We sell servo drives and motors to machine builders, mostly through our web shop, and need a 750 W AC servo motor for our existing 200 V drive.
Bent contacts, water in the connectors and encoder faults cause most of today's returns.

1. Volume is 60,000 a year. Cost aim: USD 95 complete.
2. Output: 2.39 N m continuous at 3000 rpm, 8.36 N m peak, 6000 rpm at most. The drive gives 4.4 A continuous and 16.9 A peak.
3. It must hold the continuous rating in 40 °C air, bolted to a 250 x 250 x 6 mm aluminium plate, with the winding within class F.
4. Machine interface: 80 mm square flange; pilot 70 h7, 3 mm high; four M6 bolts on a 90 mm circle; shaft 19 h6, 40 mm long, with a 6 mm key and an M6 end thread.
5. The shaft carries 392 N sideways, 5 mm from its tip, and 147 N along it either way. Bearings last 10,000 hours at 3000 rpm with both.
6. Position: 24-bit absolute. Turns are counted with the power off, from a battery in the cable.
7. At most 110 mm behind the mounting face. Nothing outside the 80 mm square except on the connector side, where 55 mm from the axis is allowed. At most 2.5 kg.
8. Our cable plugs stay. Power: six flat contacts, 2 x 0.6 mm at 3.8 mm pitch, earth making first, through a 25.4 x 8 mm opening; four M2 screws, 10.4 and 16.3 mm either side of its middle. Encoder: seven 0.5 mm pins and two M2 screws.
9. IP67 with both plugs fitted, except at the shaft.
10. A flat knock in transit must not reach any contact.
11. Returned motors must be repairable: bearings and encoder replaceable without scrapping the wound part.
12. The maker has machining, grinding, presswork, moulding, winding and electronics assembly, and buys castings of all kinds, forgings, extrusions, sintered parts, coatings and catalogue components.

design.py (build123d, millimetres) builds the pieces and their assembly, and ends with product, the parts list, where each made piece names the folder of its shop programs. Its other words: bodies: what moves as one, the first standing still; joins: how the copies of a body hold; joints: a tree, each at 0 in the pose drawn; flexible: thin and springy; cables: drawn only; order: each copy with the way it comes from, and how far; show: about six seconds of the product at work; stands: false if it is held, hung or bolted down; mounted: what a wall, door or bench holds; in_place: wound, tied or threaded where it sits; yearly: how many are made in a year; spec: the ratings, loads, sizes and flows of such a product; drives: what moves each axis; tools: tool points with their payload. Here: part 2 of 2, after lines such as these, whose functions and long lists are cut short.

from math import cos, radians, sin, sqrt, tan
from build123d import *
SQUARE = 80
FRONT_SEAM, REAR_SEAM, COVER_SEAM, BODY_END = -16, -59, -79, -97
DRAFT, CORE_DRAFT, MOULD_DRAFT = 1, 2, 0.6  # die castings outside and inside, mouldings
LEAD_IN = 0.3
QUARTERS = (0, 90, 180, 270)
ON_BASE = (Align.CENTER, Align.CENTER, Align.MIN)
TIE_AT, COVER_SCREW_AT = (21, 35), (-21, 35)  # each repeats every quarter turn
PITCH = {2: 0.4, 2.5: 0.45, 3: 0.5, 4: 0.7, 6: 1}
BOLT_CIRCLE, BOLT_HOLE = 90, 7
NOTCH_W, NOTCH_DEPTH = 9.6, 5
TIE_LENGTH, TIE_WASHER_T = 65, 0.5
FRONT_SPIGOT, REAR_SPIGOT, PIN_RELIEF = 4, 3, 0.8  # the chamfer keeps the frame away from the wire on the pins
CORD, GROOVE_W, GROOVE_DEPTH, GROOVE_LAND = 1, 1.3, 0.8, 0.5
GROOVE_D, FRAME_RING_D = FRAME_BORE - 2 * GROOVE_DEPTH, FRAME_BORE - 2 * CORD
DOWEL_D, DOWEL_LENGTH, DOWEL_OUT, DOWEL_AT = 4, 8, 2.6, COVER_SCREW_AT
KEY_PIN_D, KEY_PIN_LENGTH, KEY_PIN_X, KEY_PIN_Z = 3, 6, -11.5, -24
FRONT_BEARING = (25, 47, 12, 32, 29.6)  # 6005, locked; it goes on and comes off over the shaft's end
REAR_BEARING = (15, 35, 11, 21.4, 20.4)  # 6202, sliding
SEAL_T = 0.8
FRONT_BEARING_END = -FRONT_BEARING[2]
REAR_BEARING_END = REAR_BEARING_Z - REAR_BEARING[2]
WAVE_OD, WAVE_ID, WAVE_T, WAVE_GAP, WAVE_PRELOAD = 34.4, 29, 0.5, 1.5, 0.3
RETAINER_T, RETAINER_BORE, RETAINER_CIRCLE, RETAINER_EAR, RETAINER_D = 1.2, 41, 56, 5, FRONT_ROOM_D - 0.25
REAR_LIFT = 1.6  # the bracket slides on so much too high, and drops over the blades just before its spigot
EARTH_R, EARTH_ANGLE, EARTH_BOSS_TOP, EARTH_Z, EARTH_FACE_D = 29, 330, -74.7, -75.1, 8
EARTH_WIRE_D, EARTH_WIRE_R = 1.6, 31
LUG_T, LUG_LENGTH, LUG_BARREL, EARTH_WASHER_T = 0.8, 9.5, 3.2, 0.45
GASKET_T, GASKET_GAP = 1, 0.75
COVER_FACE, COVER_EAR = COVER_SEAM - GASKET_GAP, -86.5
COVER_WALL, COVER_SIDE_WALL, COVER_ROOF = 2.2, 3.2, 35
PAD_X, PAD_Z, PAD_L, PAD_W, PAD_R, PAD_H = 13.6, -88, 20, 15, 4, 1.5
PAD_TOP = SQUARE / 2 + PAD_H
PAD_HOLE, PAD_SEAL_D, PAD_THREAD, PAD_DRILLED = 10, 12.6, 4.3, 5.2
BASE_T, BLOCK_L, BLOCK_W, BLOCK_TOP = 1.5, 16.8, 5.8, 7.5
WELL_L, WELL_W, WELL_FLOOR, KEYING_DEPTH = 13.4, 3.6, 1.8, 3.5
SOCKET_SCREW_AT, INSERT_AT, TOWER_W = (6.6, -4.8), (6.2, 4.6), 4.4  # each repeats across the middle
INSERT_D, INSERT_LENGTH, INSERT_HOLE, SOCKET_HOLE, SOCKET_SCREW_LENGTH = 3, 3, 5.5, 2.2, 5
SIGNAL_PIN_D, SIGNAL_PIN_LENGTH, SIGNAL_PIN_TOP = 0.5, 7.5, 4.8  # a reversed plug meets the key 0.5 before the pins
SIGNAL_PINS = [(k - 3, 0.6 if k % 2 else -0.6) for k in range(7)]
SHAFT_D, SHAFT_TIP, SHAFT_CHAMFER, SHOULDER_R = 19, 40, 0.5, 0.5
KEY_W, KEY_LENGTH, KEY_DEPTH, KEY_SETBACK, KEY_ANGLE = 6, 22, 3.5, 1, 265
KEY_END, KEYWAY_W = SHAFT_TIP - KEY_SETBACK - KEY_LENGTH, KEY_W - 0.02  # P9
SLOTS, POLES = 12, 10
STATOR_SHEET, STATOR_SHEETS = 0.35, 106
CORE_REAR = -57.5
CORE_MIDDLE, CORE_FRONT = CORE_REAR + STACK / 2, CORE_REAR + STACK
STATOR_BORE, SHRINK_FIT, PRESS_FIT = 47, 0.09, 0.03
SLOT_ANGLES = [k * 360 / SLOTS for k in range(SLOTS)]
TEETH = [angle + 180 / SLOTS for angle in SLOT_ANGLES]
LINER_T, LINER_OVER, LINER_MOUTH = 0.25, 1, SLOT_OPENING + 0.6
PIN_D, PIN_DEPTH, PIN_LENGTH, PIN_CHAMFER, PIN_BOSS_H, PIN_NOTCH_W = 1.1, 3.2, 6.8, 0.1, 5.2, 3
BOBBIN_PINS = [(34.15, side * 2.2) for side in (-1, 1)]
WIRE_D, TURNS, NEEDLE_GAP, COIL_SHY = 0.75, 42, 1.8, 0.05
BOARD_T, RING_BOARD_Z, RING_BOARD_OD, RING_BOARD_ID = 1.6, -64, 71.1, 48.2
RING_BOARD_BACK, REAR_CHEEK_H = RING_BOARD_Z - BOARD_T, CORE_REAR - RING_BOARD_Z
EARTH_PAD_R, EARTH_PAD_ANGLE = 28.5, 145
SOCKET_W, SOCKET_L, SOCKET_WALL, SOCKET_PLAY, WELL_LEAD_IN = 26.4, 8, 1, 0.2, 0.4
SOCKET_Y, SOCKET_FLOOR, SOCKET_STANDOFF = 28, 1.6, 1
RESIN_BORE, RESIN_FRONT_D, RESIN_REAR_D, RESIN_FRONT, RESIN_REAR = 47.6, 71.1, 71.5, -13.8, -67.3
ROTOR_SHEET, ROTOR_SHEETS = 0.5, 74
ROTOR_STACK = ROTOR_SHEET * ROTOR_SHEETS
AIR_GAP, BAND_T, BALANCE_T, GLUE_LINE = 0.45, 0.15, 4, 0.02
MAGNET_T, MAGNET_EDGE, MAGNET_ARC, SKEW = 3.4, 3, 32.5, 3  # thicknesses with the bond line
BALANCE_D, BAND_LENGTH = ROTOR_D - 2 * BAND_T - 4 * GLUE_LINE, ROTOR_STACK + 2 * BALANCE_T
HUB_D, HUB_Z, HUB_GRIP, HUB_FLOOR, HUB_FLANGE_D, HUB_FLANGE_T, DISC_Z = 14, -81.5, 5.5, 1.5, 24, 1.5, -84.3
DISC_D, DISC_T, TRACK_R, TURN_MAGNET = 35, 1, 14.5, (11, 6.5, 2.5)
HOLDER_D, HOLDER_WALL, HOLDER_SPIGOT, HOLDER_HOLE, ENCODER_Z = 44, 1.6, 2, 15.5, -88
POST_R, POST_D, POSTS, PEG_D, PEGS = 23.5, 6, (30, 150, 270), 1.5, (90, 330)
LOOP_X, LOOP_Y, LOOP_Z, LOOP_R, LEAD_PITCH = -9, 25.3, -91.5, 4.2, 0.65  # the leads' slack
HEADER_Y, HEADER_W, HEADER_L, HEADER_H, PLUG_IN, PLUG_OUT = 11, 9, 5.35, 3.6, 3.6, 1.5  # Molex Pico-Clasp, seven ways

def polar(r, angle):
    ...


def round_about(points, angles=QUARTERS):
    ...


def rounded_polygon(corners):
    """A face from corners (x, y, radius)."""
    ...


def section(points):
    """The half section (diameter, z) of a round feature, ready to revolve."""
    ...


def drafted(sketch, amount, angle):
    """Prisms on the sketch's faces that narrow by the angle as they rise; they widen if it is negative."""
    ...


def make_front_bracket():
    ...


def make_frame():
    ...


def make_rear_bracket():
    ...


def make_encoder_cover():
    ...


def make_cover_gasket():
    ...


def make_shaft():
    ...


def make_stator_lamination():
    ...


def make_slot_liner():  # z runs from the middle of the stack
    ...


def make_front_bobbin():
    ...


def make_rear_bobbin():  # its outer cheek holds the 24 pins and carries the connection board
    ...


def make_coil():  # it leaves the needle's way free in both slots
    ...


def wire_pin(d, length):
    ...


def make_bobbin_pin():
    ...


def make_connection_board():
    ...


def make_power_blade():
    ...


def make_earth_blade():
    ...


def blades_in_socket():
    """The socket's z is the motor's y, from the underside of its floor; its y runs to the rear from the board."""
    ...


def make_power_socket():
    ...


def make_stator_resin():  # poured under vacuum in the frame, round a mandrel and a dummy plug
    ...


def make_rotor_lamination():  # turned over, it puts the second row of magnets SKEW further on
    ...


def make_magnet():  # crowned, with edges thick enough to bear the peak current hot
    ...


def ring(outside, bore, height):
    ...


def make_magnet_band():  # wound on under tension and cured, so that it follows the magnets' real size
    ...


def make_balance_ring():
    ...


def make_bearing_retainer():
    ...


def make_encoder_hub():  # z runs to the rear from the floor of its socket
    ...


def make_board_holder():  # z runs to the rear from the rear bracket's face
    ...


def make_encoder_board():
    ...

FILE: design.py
def make_signal_pin():
    return wire_pin(SIGNAL_PIN_D, SIGNAL_PIN_LENGTH)


def make_encoder_socket():  # z rises from the cover's pad, y runs to the rear
    x, y = INSERT_AT
    tower_end, tower_side = y + TOWER_W / 2, x - TOWER_W / 2
    block = round_about([(BLOCK_L / 2, -BLOCK_W / 2, 0.6), (BLOCK_L / 2, tower_end, 1.2), (tower_side, tower_end, 1.2), (tower_side, BLOCK_W / 2, 0.4)], (0, 180))
    with BuildPart() as socket:
        with BuildSketch():
            RectangleRounded(PAD_L, PAD_W, PAD_R)
        extrude(amount=BASE_T, taper=CORE_DRAFT)
        fillet(socket.edges().group_by(Axis.Z)[-1], 0.4)
        add(drafted(rounded_polygon(block), BLOCK_TOP, MOULD_DRAFT))
        with BuildSketch(Plane.XY.offset(BLOCK_TOP)):
            RectangleRounded(WELL_L, WELL_W, 0.4)
        extrude(amount=WELL_FLOOR - BLOCK_TOP, taper=MOULD_DRAFT, mode=Mode.SUBTRACT)
        with BuildSketch(Plane.XY.offset(BLOCK_TOP)):  # the lowered front wall keys the plug
            Polygon((-tower_side + 0.5, -BLOCK_W / 2 - 0.2), (WELL_L / 2 - 0.5, -BLOCK_W / 2 - 0.2), (WELL_L / 2 - 0.5, 0), (-tower_side + 0.5, 0), align=None)
        extrude(amount=-KEYING_DEPTH, taper=MOULD_DRAFT, mode=Mode.SUBTRACT)
        with BuildSketch(Plane.XY.offset(BLOCK_TOP)):
            with Locations(*round_about([INSERT_AT], (0, 180))):
                Circle(INSERT_D / 2)
        extrude(amount=-INSERT_HOLE, taper=MOULD_DRAFT / 2, mode=Mode.SUBTRACT)
        with Locations(*round_about([SOCKET_SCREW_AT], (0, 180))):
            Hole(SOCKET_HOLE / 2)
        # the spigot that enters the cover
        d = PAD_HOLE - 0.1
        revolve(section([(d, 0), (d, LEAD_IN - PAD_H), (d - 2 * LEAD_IN, -PAD_H), (d - 2 * SOCKET_WALL, -PAD_H), (d - 2 * SOCKET_WALL - 0.1, 0)]), Axis.Z)
        with Locations(*SIGNAL_PINS):
            Hole(SIGNAL_PIN_D / 2)
    return socket.part


# Bought parts

def screw_shank(d, length):
    return [(0, -length), (d * 0.76, -length), (d, d * 0.12 - length), (d, 0)]


def cap_screw(d, length, head, high, key):
    with BuildPart() as screw:
        revolve(section([*screw_shank(d, length), (head, 0), (head, 0.9 * high), (head - 0.2 * high, high), (0, high)]), Axis.Z)
        with BuildSketch(Plane.XY.offset(high)):
            RegularPolygon(key / 2, 6, major_radius=False)
        extrude(amount=-0.55 * high, mode=Mode.SUBTRACT)
    return screw.part


def domed_screw(d, length, head, high, key=None):
    """A pan head with a cross recess, or with a key's size a button head."""
    rim = 0.15 * high if key else 0.45 * high
    with BuildPart() as screw:
        with BuildSketch(Plane.XZ):
            with BuildLine():
                Polyline(*[(x / 2, z) for x, z in [(0.5 * head, high), (0, high), *screw_shank(d, length), (head, 0), (head, rim)]])
                RadiusArc((head / 2, rim), (head / 4, high), -0.6 * head)
            make_face()
        revolve(axis=Axis.Z)
        with BuildSketch(Plane.XY.offset(high)):
            if key:
                RegularPolygon(key / 2, 6, major_radius=False)
            else:
                Rectangle(0.55 * head, 0.12 * head)
                Rectangle(0.12 * head, 0.55 * head)
        extrude(amount=-0.6 * high, mode=Mode.SUBTRACT)
    return screw.part


def make_tie_screw():
    return cap_screw(4, TIE_LENGTH, 7, 4, 3)


def make_tie_washer():
    return ring(7, 4.3, TIE_WASHER_T)


def make_earth_washer():
    return ring(5.5, 3.2, EARTH_WASHER_T)


def make_retainer_screw():
    return domed_screw(3, 6, 5.7, 1.65, 2)


def make_hub_screw():
    return domed_screw(3, 8, 5.7, 1.65, 2)


def make_cover_screw():
    return domed_screw(3, 14, 5.6, 2.4)


def make_earth_screw():
    return domed_screw(3, 6, 5.6, 2.4)


def make_board_screw():
    return domed_screw(2.5, 16, 5, 2.1)


def make_socket_screw():
    return domed_screw(2, SOCKET_SCREW_LENGTH, 3.5, 1.3)


def make_socket_insert():
    with BuildPart() as insert:
        Cylinder(INSERT_D / 2, INSERT_LENGTH, align=(Align.CENTER, Align.CENTER, Align.MAX))
        Hole(2 / 2)
    return insert.part


def make_key():
    with BuildPart() as key:
        Box(KEY_W, KEY_W, KEY_LENGTH, align=(Align.MIN, Align.CENTER, Align.MIN))
        chamfer(key.edges().filter_by(Axis.Z), LEAD_IN)
    return key.part


def ball_track(bearing):
    """The radius of the balls' circle, and a ball's."""
    bore, outside, *_ = bearing
    return (bore + outside) / 4, 0.15 * (outside - bore)


def inner_ring(bearing):
    """It is stepped at both ends for the seals' lips."""
    bore, _, width, land, face = bearing
    step = 2 * LEAD_IN + SEAL_T
    track, ball = ball_track(bearing)
    with BuildPart() as part:
        add([ring(face, bore, width), Pos(0, 0, step) * ring(land, bore, width - 2 * step)])
        chamfer(part.edges().filter_by(GeomType.CIRCLE).group_by(SortBy.RADIUS)[0], 2 * LEAD_IN)
        with Locations((0, 0, width / 2)):
            Torus(track, ball + 0.03, mode=Mode.SUBTRACT)
    return part.part


def outer_ring(bearing):
    """The outer ring with its two seals."""
    _, outside, width, land, face = bearing
    track, ball = ball_track(bearing)
    with BuildPart() as part:
        add(ring(outside, 4 * track - land, width))
        chamfer(part.edges().filter_by(GeomType.CIRCLE).group_by(SortBy.RADIUS)[-1], LEAD_IN)
        with Locations((0, 0, LEAD_IN), (0, 0, width - LEAD_IN - SEAL_T)):
            add(ring(4 * track - land, face + 0.4, SEAL_T))
        with Locations((0, 0, width / 2)):
            Torus(track, ball)
    return part.part


def make_front_inner_ring():
    return inner_ring(FRONT_BEARING)


def make_front_outer_ring():
    return outer_ring(FRONT_BEARING)


def make_rear_inner_ring():
    return inner_ring(REAR_BEARING)


def make_rear_outer_ring():
    return outer_ring(REAR_BEARING)


def dowel_pin(d, length):
    with BuildPart() as pin:
        Cylinder(d / 2, length, align=ON_BASE)
        chamfer(pin.edges().filter_by(GeomType.CIRCLE), LEAD_IN)
    return pin.part


def make_dowel():
    return dowel_pin(DOWEL_D, DOWEL_LENGTH)


def make_key_pin():
    return dowel_pin(KEY_PIN_D, KEY_PIN_LENGTH)


def make_wave_washer():  # three waves; squeezed by 0.8, of which WAVE_PRELOAD is drawn
    rise = (WAVE_GAP + WAVE_PRELOAD - WAVE_T) / 2
    rims = [Edge.make_spline([(*polar(d / 2, angle), rise * (1 - cos(radians(3 * angle)))) for angle in range(0, 360, 15)], periodic=True) for d in (WAVE_ID, WAVE_OD)]
    with BuildPart() as washer:
        add(Solid.extrude(Face.make_surface_from_curves(*rims), (0, 0, WAVE_T)))
    return washer.part


def o_ring(bore):
    with BuildPart() as part:
        Torus((bore + CORD) / 2, CORD / 2)
    return part.part


def make_frame_o_ring():
    return o_ring(FRAME_RING_D)


def make_socket_o_ring():
    return o_ring(PAD_HOLE)


def make_code_disc():  # the bore's play lets its track be centred on the hub's cone within 0.005 before the glue is cured
    return ring(DISC_D, HUB_D + 4 * GLUE_LINE, DISC_T)


def make_turn_magnet():
    return ring(*TURN_MAGNET)


def make_earth_lug():
    with BuildPart() as lug:
        with BuildSketch():
            Circle(2.8)
            Rectangle(LUG_LENGTH, 2.4, align=(Align.MIN, Align.CENTER))
            Circle(1.6, mode=Mode.SUBTRACT)
        extrude(amount=LUG_T)
        with BuildSketch(Plane.YZ.offset(LUG_LENGTH)):
            with Locations((0, LUG_BARREL / 2)):
                Circle(LUG_BARREL / 2)
        extrude(amount=-4.5)
    return lug.part


def make_lead_header():  # its mouth looks along y
    with BuildPart() as header:
        Box(HEADER_W, HEADER_L, HEADER_H, align=ON_BASE)
        with Locations((0, HEADER_L / 2 - PLUG_IN, HEADER_H / 2)):
            Box(HEADER_W - 1.2, PLUG_IN, HEADER_H - 1, align=(Align.CENTER, Align.MIN, Align.CENTER), mode=Mode.SUBTRACT)
    return header.part


def make_lead_plug():
    with BuildPart() as plug:
        Box(HEADER_W - 1.2 + PRESS_FIT, PLUG_IN, HEADER_H - 1, align=(Align.CENTER, Align.MAX, Align.CENTER))
        Box(HEADER_W - 1, PLUG_OUT, HEADER_H - 0.1, align=(Align.CENTER, Align.MIN, Align.CENTER))
    return plug.part


# Places in the motor's frame
REARWARD, UPWARD = Rot(0, 180, 0), Rot(-90, 0, 0)
TOOTH_PLACES, SLOT_PLACES = ([Rot(0, 0, angle) * Pos(0, 0, CORE_MIDDLE) for angle in angles] for angles in (TEETH, SLOT_ANGLES))
FRONT_BOBBIN, REAR_BOBBIN = Pos(0, 0, CORE_FRONT), Pos(0, 0, CORE_REAR) * REARWARD
PIN_PLACES = [Pos(*at, CORE_REAR - PIN_BOSS_H + PIN_DEPTH) * REARWARD for at in round_about(BOBBIN_PINS, TEETH)]
POWER_SOCKET = Pos(0, SOCKET_Y, RING_BOARD_BACK) * UPWARD
KEY_PIN = Pos(KEY_PIN_X, -SQUARE / 2, KEY_PIN_Z) * UPWARD

MOTOR = Location((0, 0, SQUARE / 2), (90, 0, 0))
ROTOR = MOTOR * Rot(0, 0, KEY_ANGLE)
ROWS = [ROTOR * Pos(0, 0, CORE_MIDDLE) * Rot(flip, 0, 0) for flip in (0, 180)]
ENCODER_SOCKET = MOTOR * Pos(PAD_X, PAD_TOP, PAD_Z) * UPWARD
ENCODER_BOARD = MOTOR * Pos(0, 0, ENCODER_Z) * REARWARD
HUB = ROTOR * Pos(0, 0, HUB_Z) * REARWARD
EARTH_LUG = MOTOR * Rot(0, 0, EARTH_ANGLE) * Pos(EARTH_R, 0, EARTH_Z + EARTH_WASHER_T) * Rot(0, 0, -100)
PLUG = ENCODER_BOARD * Pos(0, HEADER_Y + HEADER_L / 2, BOARD_T + HEADER_H / 2)

if __name__ == "__main__":
    stator_lamination, rotor_lamination, slot_liner = make_stator_lamination(), make_rotor_lamination(), make_slot_liner()
    bobbin_pin, coil, magnet, balance_ring = make_bobbin_pin(), make_coil(), make_magnet(), make_balance_ring()
    power_blade, signal_pin, socket_insert, frame_o_ring = make_power_blade(), make_signal_pin(), make_socket_insert(), make_frame_o_ring()
    tie_screw, tie_washer, cover_screw, dowel, earth_washer = make_tie_screw(), make_tie_washer(), make_cover_screw(), make_dowel(), make_earth_washer()
    retainer_screw, board_screw, socket_screw = make_retainer_screw(), make_board_screw(), make_socket_screw()
    assembly = Compound(children=[
        MOTOR * make_front_bracket(),  # Front bracket-1
        MOTOR * make_frame(),  # Frame-1
        MOTOR * make_rear_bracket(),  # Rear bracket-1
        MOTOR * make_encoder_cover(),  # Encoder cover-1
        MOTOR * Pos(0, 0, COVER_SEAM - (GASKET_GAP + GASKET_T) / 2) * make_cover_gasket(),  # Cover gasket-1
        *[MOTOR * Pos(0, 0, seam - GROOVE_LAND - GROOVE_W / 2) * frame_o_ring for seam in (FRONT_SEAM, REAR_SEAM)],  # Frame O-ring
        *[MOTOR * Pos(*at, -NOTCH_DEPTH) * tie_washer for at in round_about([TIE_AT])],  # Tie washer
        *[MOTOR * Pos(*at, TIE_WASHER_T - NOTCH_DEPTH) * tie_screw for at in round_about([TIE_AT])],  # Tie screw
        *[MOTOR * Pos(*at, COVER_EAR) * REARWARD * cover_screw for at in round_about([COVER_SCREW_AT])],  # Cover screw
        *[MOTOR * Pos(*DOWEL_AT, z) * dowel for z in (FRONT_SEAM + DOWEL_OUT - DOWEL_LENGTH, REAR_SEAM - DOWEL_OUT)],  # Dowel
        MOTOR * KEY_PIN * make_key_pin(),  # Key pin-1
        *[MOTOR * Pos(0, 0, CORE_REAR + k * STATOR_SHEET) * stator_lamination for k in range(STATOR_SHEETS)],  # Stator lamination
        *[MOTOR * place * slot_liner for place in SLOT_PLACES],  # Slot liner
        MOTOR * FRONT_BOBBIN * make_front_bobbin(),  # Front bobbin-1
        MOTOR * REAR_BOBBIN * make_rear_bobbin(),  # Rear bobbin-1
        *[MOTOR * place * bobbin_pin for place in PIN_PLACES],  # Bobbin pin
        *[MOTOR * place * coil for place in TOOTH_PLACES],  # Coil
        MOTOR * Pos(0, 0, RING_BOARD_BACK) * make_connection_board(),  # Connection board-1
        MOTOR * POWER_SOCKET * make_power_socket(),  # Power socket-1
        MOTOR * POWER_SOCKET * blades_in_socket()[0] * make_earth_blade(),  # Earth blade-1
        *[MOTOR * POWER_SOCKET * place * power_blade for place in blades_in_socket()[1:]],  # Power blade
        MOTOR * make_stator_resin(),  # Stator resin-1
        EARTH_LUG * make_earth_lug(),  # Earth lug-1
        *[EARTH_LUG * Pos(0, 0, z) * earth_washer for z in (-EARTH_WASHER_T, LUG_T)],  # Earth washer
        EARTH_LUG * Pos(0, 0, LUG_T + EARTH_WASHER_T) * make_earth_screw(),  # Earth screw-1
        ROTOR * make_shaft(),  # Shaft-1
        ROTOR * Pos(SHAFT_D / 2 - KEY_DEPTH, 0, KEY_END) * make_key(),  # Key-1
        *[row * Pos(0, 0, k * ROTOR_SHEET) * rotor_lamination for row in ROWS for k in range(ROTOR_SHEETS // 2)],  # Rotor lamination
        *[row * Rot(0, 0, SKEW / 2 + k * 360 / POLES) * magnet for row in ROWS for k in range(POLES)],  # Magnet
        *[row * Pos(0, 0, ROTOR_STACK / 2) * balance_ring for row in ROWS],  # Balance ring
        ROTOR * Pos(0, 0, CORE_MIDDLE - BAND_LENGTH / 2) * make_magnet_band(),  # Magnet band-1
        ROTOR * Pos(0, 0, FRONT_BEARING_END) * make_front_inner_ring(),  # Front inner ring-1
        MOTOR * Pos(0, 0, FRONT_BEARING_END) * make_front_outer_ring(),  # Front outer ring-1
        MOTOR * Pos(0, 0, FRONT_BEARING_END - RETAINER_T) * make_bearing_retainer(),  # Bearing retainer-1
        *[MOTOR * Pos(*polar(RETAINER_CIRCLE / 2, angle), FRONT_BEARING_END - RETAINER_T) * REARWARD * retainer_screw for angle in QUARTERS],  # Retainer screw
        ROTOR * Pos(0, 0, REAR_BEARING_END) * make_rear_inner_ring(),  # Rear inner ring-1
        MOTOR * Pos(0, 0, REAR_BEARING_END) * make_rear_outer_ring(),  # Rear outer ring-1
        MOTOR * Pos(0, 0, REAR_BEARING_END - WAVE_GAP) * make_wave_washer(),  # Wave washer-1
        HUB * make_encoder_hub(),  # Encoder hub-1
        HUB * Pos(0, 0, HUB_Z - DISC_Z) * make_code_disc(),  # Code disc-1
        HUB * Pos(0, 0, HUB_FLOOR) * make_turn_magnet(),  # Turn magnet-1
        HUB * Pos(0, 0, HUB_FLOOR) * make_hub_screw(),  # Hub screw-1
        MOTOR * Pos(0, 0, COVER_SEAM) * REARWARD * make_board_holder(),  # Board holder-1
        ENCODER_BOARD * make_encoder_board(),  # Encoder board-1
        *[ENCODER_BOARD * Pos(*polar(POST_R, angle), BOARD_T) * board_screw for angle in POSTS],  # Board screw
        ENCODER_BOARD * Pos(0, HEADER_Y, BOARD_T) * make_lead_header(),  # Lead header-1
        PLUG * make_lead_plug(),  # Lead plug-1
        ENCODER_SOCKET * make_encoder_socket(),  # Encoder socket-1
        *[ENCODER_SOCKET * Pos(*at, SIGNAL_PIN_TOP - SIGNAL_PIN_LENGTH) * signal_pin for at in SIGNAL_PINS],  # Signal pin
        *[ENCODER_SOCKET * Pos(*at, BLOCK_TOP) * socket_insert for at in round_about([INSERT_AT], (0, 180))],  # Socket insert
        *[ENCODER_SOCKET * Pos(*at, BASE_T) * socket_screw for at in round_about([SOCKET_SCREW_AT], (0, 180))],  # Socket screw
        ENCODER_SOCKET * Pos(0, 0, -GROOVE_DEPTH / 2) * make_socket_o_ring(),  # Socket O-ring-1
    ])


def copies(piece, count, first=1):
    return [f"{piece}-{k}" for k in range(first, first + count)]


def made(material, finish):
    return {"material": material, "finish": finish}


def thread(d, start, way, length, male=False):
    return {"male": male, "d": d, "pitch": PITCH[d], "from": list(start), "to": [a + length * b for a, b in zip(start, way)]}


def chain(names, kind):
    return [[a, b, kind] for a, b in zip(names, names[1:])]


def put(names, way=None, travel=None):
    step = {"put": [names] if isinstance(names, str) else names}
    return {**step, "from": list(way), "travel": travel} if way else step


def stacked(names, way):
    return [put(names[0])] + [put(name, way, 2) for name in names[1:]]


def at(place, *point):
    return list((place * Pos(*point)).position)


def along(place, *way):
    return list(Vector(at(place, *way)) - place.position)


def route(points):
    """A cable's way on the housing, from points and headings in the motor's frame."""
    return [["housing", at(MOTOR, *point), along(MOTOR, *way)] for point, way in points]


def encoder_lead(k):
    """One of the seven wires from the socket's pins to the plug; their loop lets the cover stand 45 off while the plug is worked."""
    down, left, right = (0, -1, 0), (-1, 0, 0), (1, 0, 0)
    x, z = PAD_X + SIGNAL_PINS[k][0], PAD_Z - SIGNAL_PINS[k][1]
    r = LOOP_R - (k - 3) * LEAD_PITCH
    points = [((x, PAD_TOP + SIGNAL_PIN_TOP - SIGNAL_PIN_LENGTH, z), down), ((x, COVER_ROOF, z), down), ((PAD_X / 2, LOOP_Y + r, LOOP_Z), left),
              ((LOOP_X, LOOP_Y + r, LOOP_Z), left), ((LOOP_X - r, LOOP_Y, LOOP_Z), down), ((LOOP_X, LOOP_Y - r, LOOP_Z), right),
              (at(MOTOR.inverse() * PLUG, 3 - k, PLUG_OUT, 0), down)]
    colour = ("red", "black", "orange", "white", "blue", "grey", "green")[k]
    return {"d": 0.6, "finish": f"{colour} plastic", "through": route(points)}


def earth_wire():
    """It runs half way round the rear bracket's cup, so that the lug is screwed down with the bracket lying beside the frame."""
    lug, z = MOTOR.inverse() * EARTH_LUG, EARTH_Z + EARTH_WASHER_T + LUG_BARREL / 2
    bow = [((*polar(EARTH_WIRE_R, angle), z), (*polar(1, angle + 90), 0)) for angle in range(EARTH_PAD_ANGLE + 20, EARTH_ANGLE - 40, 30)]
    stem = [((*polar(EARTH_PAD_R, EARTH_PAD_ANGLE), height), (0, 0, -1)) for height in (RING_BOARD_BACK, RESIN_REAR)]
    points = [*stem, *bow, (at(lug, LUG_LENGTH, 0, LUG_BARREL / 2), along(lug, -1, 0, 0))]
    return {"d": EARTH_WIRE_D, "finish": "green plastic", "through": route(points)}


FRONT, REAR, ABOVE, BELOW = (0, -1, 0), (0, 1, 0), (0, 0, 1), (0, 0, -1)
stator_sheets, rotor_sheets = copies("Stator lamination", STATOR_SHEETS), copies("Rotor lamination", ROTOR_SHEETS)
rotor_stack = rotor_sheets[:ROTOR_SHEETS // 2][::-1] + rotor_sheets[ROTOR_SHEETS // 2:]
liners, coils = copies("Slot liner", SLOTS), copies("Coil", SLOTS)
magnets, bobbin_pins, blades = copies("Magnet", 2 * POLES), copies("Bobbin pin", 2 * SLOTS), ["Earth blade-1", *copies("Power blade", 5)]
signal_pins = copies("Signal pin", len(SIGNAL_PINS))
CASTING, BOBBIN, INSULATOR = made("aluminium A380", "black paint"), made("PBT-GF30 V0", "white plastic"), made("PBT-GF30 V0", "black plastic")
MADE = {
    "Front bracket": CASTING,  # the flange face and the pilot's rim are masked and stay bright
    "Frame": made("aluminium 6063-T6", "black paint"),
    "Rear bracket": CASTING,
    "Encoder cover": CASTING,
    "Cover gasket": made("rubber NBR", "black rubber"),
    "Stator lamination": made("electrical steel M270-35A", "steel"),
    "Rotor lamination": made("electrical steel M400-50A", "steel"),
    "Front bobbin": BOBBIN,
    "Rear bobbin": BOBBIN,
    "Bobbin pin": made("phosphor bronze", "tin"),
    "Connection board": made("FR4", "green plastic"),
    "Power socket": INSULATOR,
    "Power blade": made("brass C260", "gold"),
    "Earth blade": made("brass C260", "gold"),
    "Shaft": made("steel C45", "steel"),
    "Balance ring": made("brass C260", "brass"),
    "Bearing retainer": made("galvanised steel DX51D", "zinc steel"),
    "Encoder hub": made("aluminium 6061-T6", "aluminium"),
    "Board holder": INSULATOR,
    "Encoder board": made("FR4", "green plastic"),
    "Encoder socket": INSULATOR,
    "Signal pin": made("phosphor bronze", "gold"),
}

product = {
    "name": "AC servo motor, 750 W, 80 mm flange",
    "yearly": 60000,
    "pieces": {
        **{name: {"folder": name.lower().replace(" ", "_"), **piece} for name, piece in MADE.items()},
        # the wire is bought and wound through the slots, six coils in each hand; a coil is drawn as one solid
        "Coil": {"bought": f"enamelled copper wire {WIRE_D} mm, class F, {TURNS} turns", "material": "copper", "finish": "copper", "grams": 17},
        # the film is bought on the reel; the inserter cuts and folds it as it pushes it into the slot
        "Slot liner": {"bought": f"slot insulation film DMD {LINER_T} mm, class F", "material": "PET", "finish": "white plastic"},
        "Stator resin": {"bought": "filled epoxy potting resin, class F, 1 W/mK", "material": "bakelite", "finish": "black plastic", "grams": 75},
        "Magnet band": {"bought": f"glass fibre banding tape with epoxy, {BAND_T} mm, class F", "material": "bakelite", "finish": "yellow plastic", "grams": 1.8},
        "Magnet": {"bought": "NdFeB arc magnet N48SH, 12.5 x 3.4 x 18.5, nickel plated", "material": "steel", "finish": "nickel", "grams": 5.4},
        "Dowel": {"bought": f"ISO2338 {DOWEL_D}x{DOWEL_LENGTH}"},
        "Key pin": {"bought": f"ISO2338 {KEY_PIN_D}x{KEY_PIN_LENGTH}", "finish": "stainless steel"},  # pressed in with sealant
        "Key": {"bought": "parallel key DIN 6885 B 6 x 6 x 22", "material": "steel C45", "finish": "steel"},
        "Front inner ring": {"bought": "BEARING 6005 C3", "material": "bearing steel 100Cr6", "finish": "steel"},
        "Front outer ring": {"bought": "BEARING 6005 C3", "material": "bearing steel 100Cr6", "finish": "blackened steel", "grams": 62},
        "Rear inner ring": {"bought": "BEARING 6202 C3", "material": "bearing steel 100Cr6", "finish": "steel"},
        "Rear outer ring": {"bought": "BEARING 6202 C3", "material": "bearing steel 100Cr6", "finish": "blackened steel", "grams": 32},
        "Wave washer": {"bought": "wave spring washer for a 35 mm bearing, 34.4 x 29 x 0.5, 2.3 high, 70 N at 1.5", "material": "spring steel", "finish": "blackened steel", "flexible": True},
        "Frame O-ring": {"bought": f"ORING {FRAME_RING_D}x{CORD}", "material": "rubber NBR"},
        "Socket O-ring": {"bought": f"ORING {PAD_HOLE}x{CORD}", "material": "rubber NBR"},
        "Tie screw": {"bought": f"ISO4762 M4x{TIE_LENGTH}", "finish": "blackened steel"},
        "Tie washer": {"bought": "serrated safety washer S4, 7 x 4.3 x 0.5", "material": "spring steel", "finish": "zinc steel"},
        "Earth washer": {"bought": "serrated safety washer S3, 5.5 x 3.2 x 0.45", "material": "spring steel", "finish": "zinc steel"},
        # the screws that have no safety washer go in with thread locker
        "Cover screw": {"bought": "ISO7045 M3x14", "finish": "blackened steel"},
        "Retainer screw": {"bought": "ISO7380 M3x6"},
        "Hub screw": {"bought": "ISO7380 M3x8", "finish": "stainless steel"},
        "Board screw": {"bought": "ISO7045 M2.5x16"},
        "Earth screw": {"bought": "ISO7045 M3x6"},
        "Socket screw": {"bought": f"pan head screw JIS B1111 M2x{SOCKET_SCREW_LENGTH}", "material": "steel", "finish": "nickel",
                         "threads": [thread(2, (0, 0, 0), BELOW, SOCKET_SCREW_LENGTH, male=True)]},
        "Socket insert": {"bought": f"INSERT M2x{INSERT_LENGTH}", "finish": "nickel"},
        "Earth lug": {"bought": "ring terminal M3 for 0.75 mm2 earth wire", "material": "copper", "finish": "tin"},
        "Code disc": {"bought": f"reflective glass code disc {DISC_D} x {HUB_D} x {DISC_T}", "material": "glass", "finish": "chrome"},
        "Turn magnet": {"bought": "ring magnet 11 x 6.5 x 2.5, magnetised across", "material": "steel", "finish": "nickel"},
        "Lead header": {"bought": "Molex Pico-Clasp header 202396-0707, 7 ways, 1 A, to 105 C", "material": "PA6", "finish": "white plastic"},
        "Lead plug": {"bought": "Molex Pico-Clasp plug 501330-0700, 7 ways, 1 A, to 105 C", "material": "PA6", "finish": "white plastic"},
    },
    "bodies": {
        "housing": ["Frame-1"],
        "rotor": ["Shaft-1", "Key-1", *rotor_sheets, *magnets, *copies("Balance ring", 2), "Magnet band-1", "Front inner ring-1", "Rear inner ring-1",
                  "Encoder hub-1", "Code disc-1", "Turn magnet-1", "Hub screw-1"],
    },
    "joins": [
        # the stacks are bonded by their own varnish; the frame is shrunk on hot
        *chain(stator_sheets, "glue"), *chain(rotor_stack, "glue"),
        *[[sheet, "Frame-1", "press"] for sheet in stator_sheets],
        *[[sheet, "Shaft-1", "press"] for sheet in rotor_sheets],
        *[[pin, "Frame-1", "press"] for pin in ("Key pin-1", *copies("Dowel", 2))],
        *[join for k, pin in enumerate(bobbin_pins) for join in
          (["Rear bobbin-1", pin, "overmould"], [pin, coils[k // 2], "solder"], [pin, "Connection board-1", "solder"])],
        *[join for blade in blades for join in (["Power socket-1", blade, "overmould"], [blade, "Connection board-1", "solder"])],
        # the resin bonds all that it embeds, and itself to the frame
        *[["Stator resin-1", name, "glue"] for name in ("Frame-1", "Front bobbin-1", "Rear bobbin-1", *liners, *coils, "Connection board-1", "Power socket-1")],
        # each magnet is bonded to all the sheets of its row
        *[join for k, name in enumerate(magnets) for join in
          ([name, rotor_sheets[k // POLES * ROTOR_SHEETS // 2 + ROTOR_SHEETS // 4], "magnet"], [name, "Magnet band-1", "glue"])],
        *[join for name in copies("Balance ring", 2) for join in ([name, "Shaft-1", "press"], ["Magnet band-1", name, "glue"])],
        ["Key-1", "Shaft-1", "press"], ["Front inner ring-1", "Shaft-1", "press"], ["Rear inner ring-1", "Shaft-1", "press"],
        ["Code disc-1", "Encoder hub-1", "glue"], ["Turn magnet-1", "Encoder hub-1", "glue"],
        ["Lead header-1", "Encoder board-1", "solder"], ["Lead plug-1", "Lead header-1", "press"],
        *[["Encoder socket-1", pin, "overmould"] for pin in signal_pins],
        *[[insert, "Encoder socket-1", "press"] for insert in copies("Socket insert", 2)],  # knurled, and melted in
    ],
    "joints": [{"name": "shaft", "type": "hinge", "on": "housing", "moves": "rotor", "at": at(MOTOR, 0, 0, 0), "axis": list(FRONT)}],
    "drives": [{"joint": "shaft", "by": ["Coil-1", "Magnet-1"], "rated": 2.39, "peak": 8.36, "speed": 6000 * 6, "brake": False}],
    "tools": [{"on": "Shaft-1", "at": at(MOTOR, 0, 0, SHAFT_TIP - 5), "payload_kg": 40}],  # the 392 N that the shaft may carry sideways

    # Supply, all from the servo drive in its cabinet, which also holds the fuses, the overload protection, the stop circuit and the dynamic brake:
    #   U, V, W  200 V, 4.4 A rated and 16.9 A peak: power blades, connection board, bobbin pins, four coils a phase in star
    #   earth    earth blade, connection board, earth wire, and a lug between serrated washers on bare metal in the rear bracket
    #   5 V      0.15 A for the encoder board, with 0 V, the RS-485 pair and the shield: signal pins, encoder leads, plug
    #   3.6 V    battery in the outside cable, for the turn count: two more of the encoder leads
    "cables": [earth_wire(), *[encoder_lead(k) for k in range(len(SIGNAL_PINS))]],
    "order": [
        {"group": "stack", "steps": stacked(stator_sheets, FRONT)},
        {"group": "rear bobbin", "steps": [put(bobbin_pins), put("Rear bobbin-1", FRONT, 6)]},
        {"group": "power socket", "steps": [put(blades), put("Power socket-1", ABOVE, 12)]},
        {"group": "stator", "steps": [put("@stack"), put(liners, FRONT, 42), put("Front bobbin-1", FRONT, 6), put("@rear bobbin", REAR, 6),
                                      {"put": coils, "in_place": "wound"}]},
        {"group": "rear end", "steps": [put("Rear bracket-1"), put("Earth washer-1", FRONT, 20), put("Earth lug-1", FRONT, 20), put("Earth washer-2", FRONT, 20),
                                        put("Earth screw-1", FRONT, 25), put("Wave washer-1", FRONT, 20)]},
        {"group": "front end", "steps": [put("Front bracket-1"), put(["Front inner ring-1", "Front outer ring-1"], REAR, 22), put("Bearing retainer-1", REAR, 12),
                                         put(copies("Retainer screw", 4), REAR, 15), put("Frame O-ring-1", REAR, 10)]},
        {"group": "core", "steps": stacked(rotor_stack, REAR)},
        # the rotor is cured and balanced before its bearings go on; the front one is pressed by its inner ring, through the bracket's opening
        {"group": "rotor", "steps": [
            put("Shaft-1"), put("Balance ring-1", REAR, 68), put("@core", REAR, 64),
            *[put(magnets[row * POLES + k], along(place * Rot(0, 0, SKEW / 2 + k * 360 / POLES), 1, 0, 0), 8) for row, place in enumerate(ROWS) for k in range(POLES)],
            put("Balance ring-2", REAR, 27), {"put": ["Magnet band-1"], "in_place": "wound"}, put(["Rear inner ring-1", "Rear outer ring-1"], REAR, 22),
            put("@front end", FRONT, 65)]},
        {"group": "hub", "steps": [put("Encoder hub-1"), put("Code disc-1", REAR, 5), put("Turn magnet-1", REAR, 5)]},
        {"group": "encoder board", "steps": [put("Encoder board-1"), put("Lead header-1", REAR, 5)]},
        {"group": "encoder socket", "steps": [put(signal_pins), put("Encoder socket-1", ABOVE, 12),
                                              put(copies("Socket insert", 2), ABOVE, 5), put("Socket O-ring-1", BELOW, 5)]},
        # the leads and their plug pass through the cover's pad before the socket is screwed down
        {"group": "cover", "steps": [put("Encoder cover-1"), put("@encoder socket", ABOVE, 8), put(copies("Socket screw", 2), ABOVE, 12)]},
        put("Frame-1"), put("Key pin-1", BELOW, 8), put("Dowel-1", FRONT, 8), put("Dowel-2", REAR, 10), put("@stator", FRONT, 55),
        # the pins are soldered from the rear while the board is bare, then the socket's tails, and all is tested before it is potted
        put("Connection board-1", REAR, 10), put("@power socket", REAR, 10), {"put": ["Stator resin-1"], "in_place": "poured"}, put("Frame O-ring-2", REAR, 20),
        {"put": ["@rear end"], "path": [[0, REAR_SPIGOT + LEAD_IN, 0], [0, 0, REAR_LIFT], [0, 20, 0]]},
        put("@rotor", FRONT, 70), put(copies("Tie washer", 4), FRONT, 10), put(copies("Tie screw", 4), FRONT, 75),
        # with the board on, the encoder is run against a reference, and stores its error table and the electrical zero
        put("Board holder-1", REAR, 10), put("@hub", REAR, 15), put("Hub screw-1", REAR, 15), put("@encoder board", REAR, 10), put(copies("Board screw", 3), REAR, 20),
        put("Cover gasket-1", REAR, 20), put("Lead plug-1", ABOVE, 6), put("@cover", REAR, 20), put(copies("Cover screw", 4), REAR, 25), put("Key-1", along(ROTOR, 1, 0, 0), 8),
    ],
    "show": [{"move": {"shaft": 90}, "seconds": 0.7}, {"move": {"shaft": 180}, "seconds": 0.7}, {"move": {"shaft": 1260}, "seconds": 2.6, "steady": True},
             {"move": {"shaft": 0}, "seconds": 2}],
    "stands": False,
    "mounted": ["Front bracket-1"],
    "spec": {
        "size": [SQUARE, SHAFT_TIP - BODY_END, SQUARE / 2 + PAD_TOP + BLOCK_TOP], "grams": 2200, "volts": 200, "watts": 750, "ip": 67,
        "mates": [["Front bracket-1", f"PCD {BOLT_CIRCLE}"], ["Shaft-1", "M6"]],
        "loads": [{"on": "Shaft-1", "newtons": 392, "way": list(BELOW), "at": at(MOTOR, 0, 0, SHAFT_TIP - 5)},
                  {"on": "Shaft-1", "newtons": 147, "way": list(REAR), "at": at(MOTOR, 0, 0, SHAFT_TIP)}, {"joint": "shaft", "newton_metres": 8.36}],
    },
}
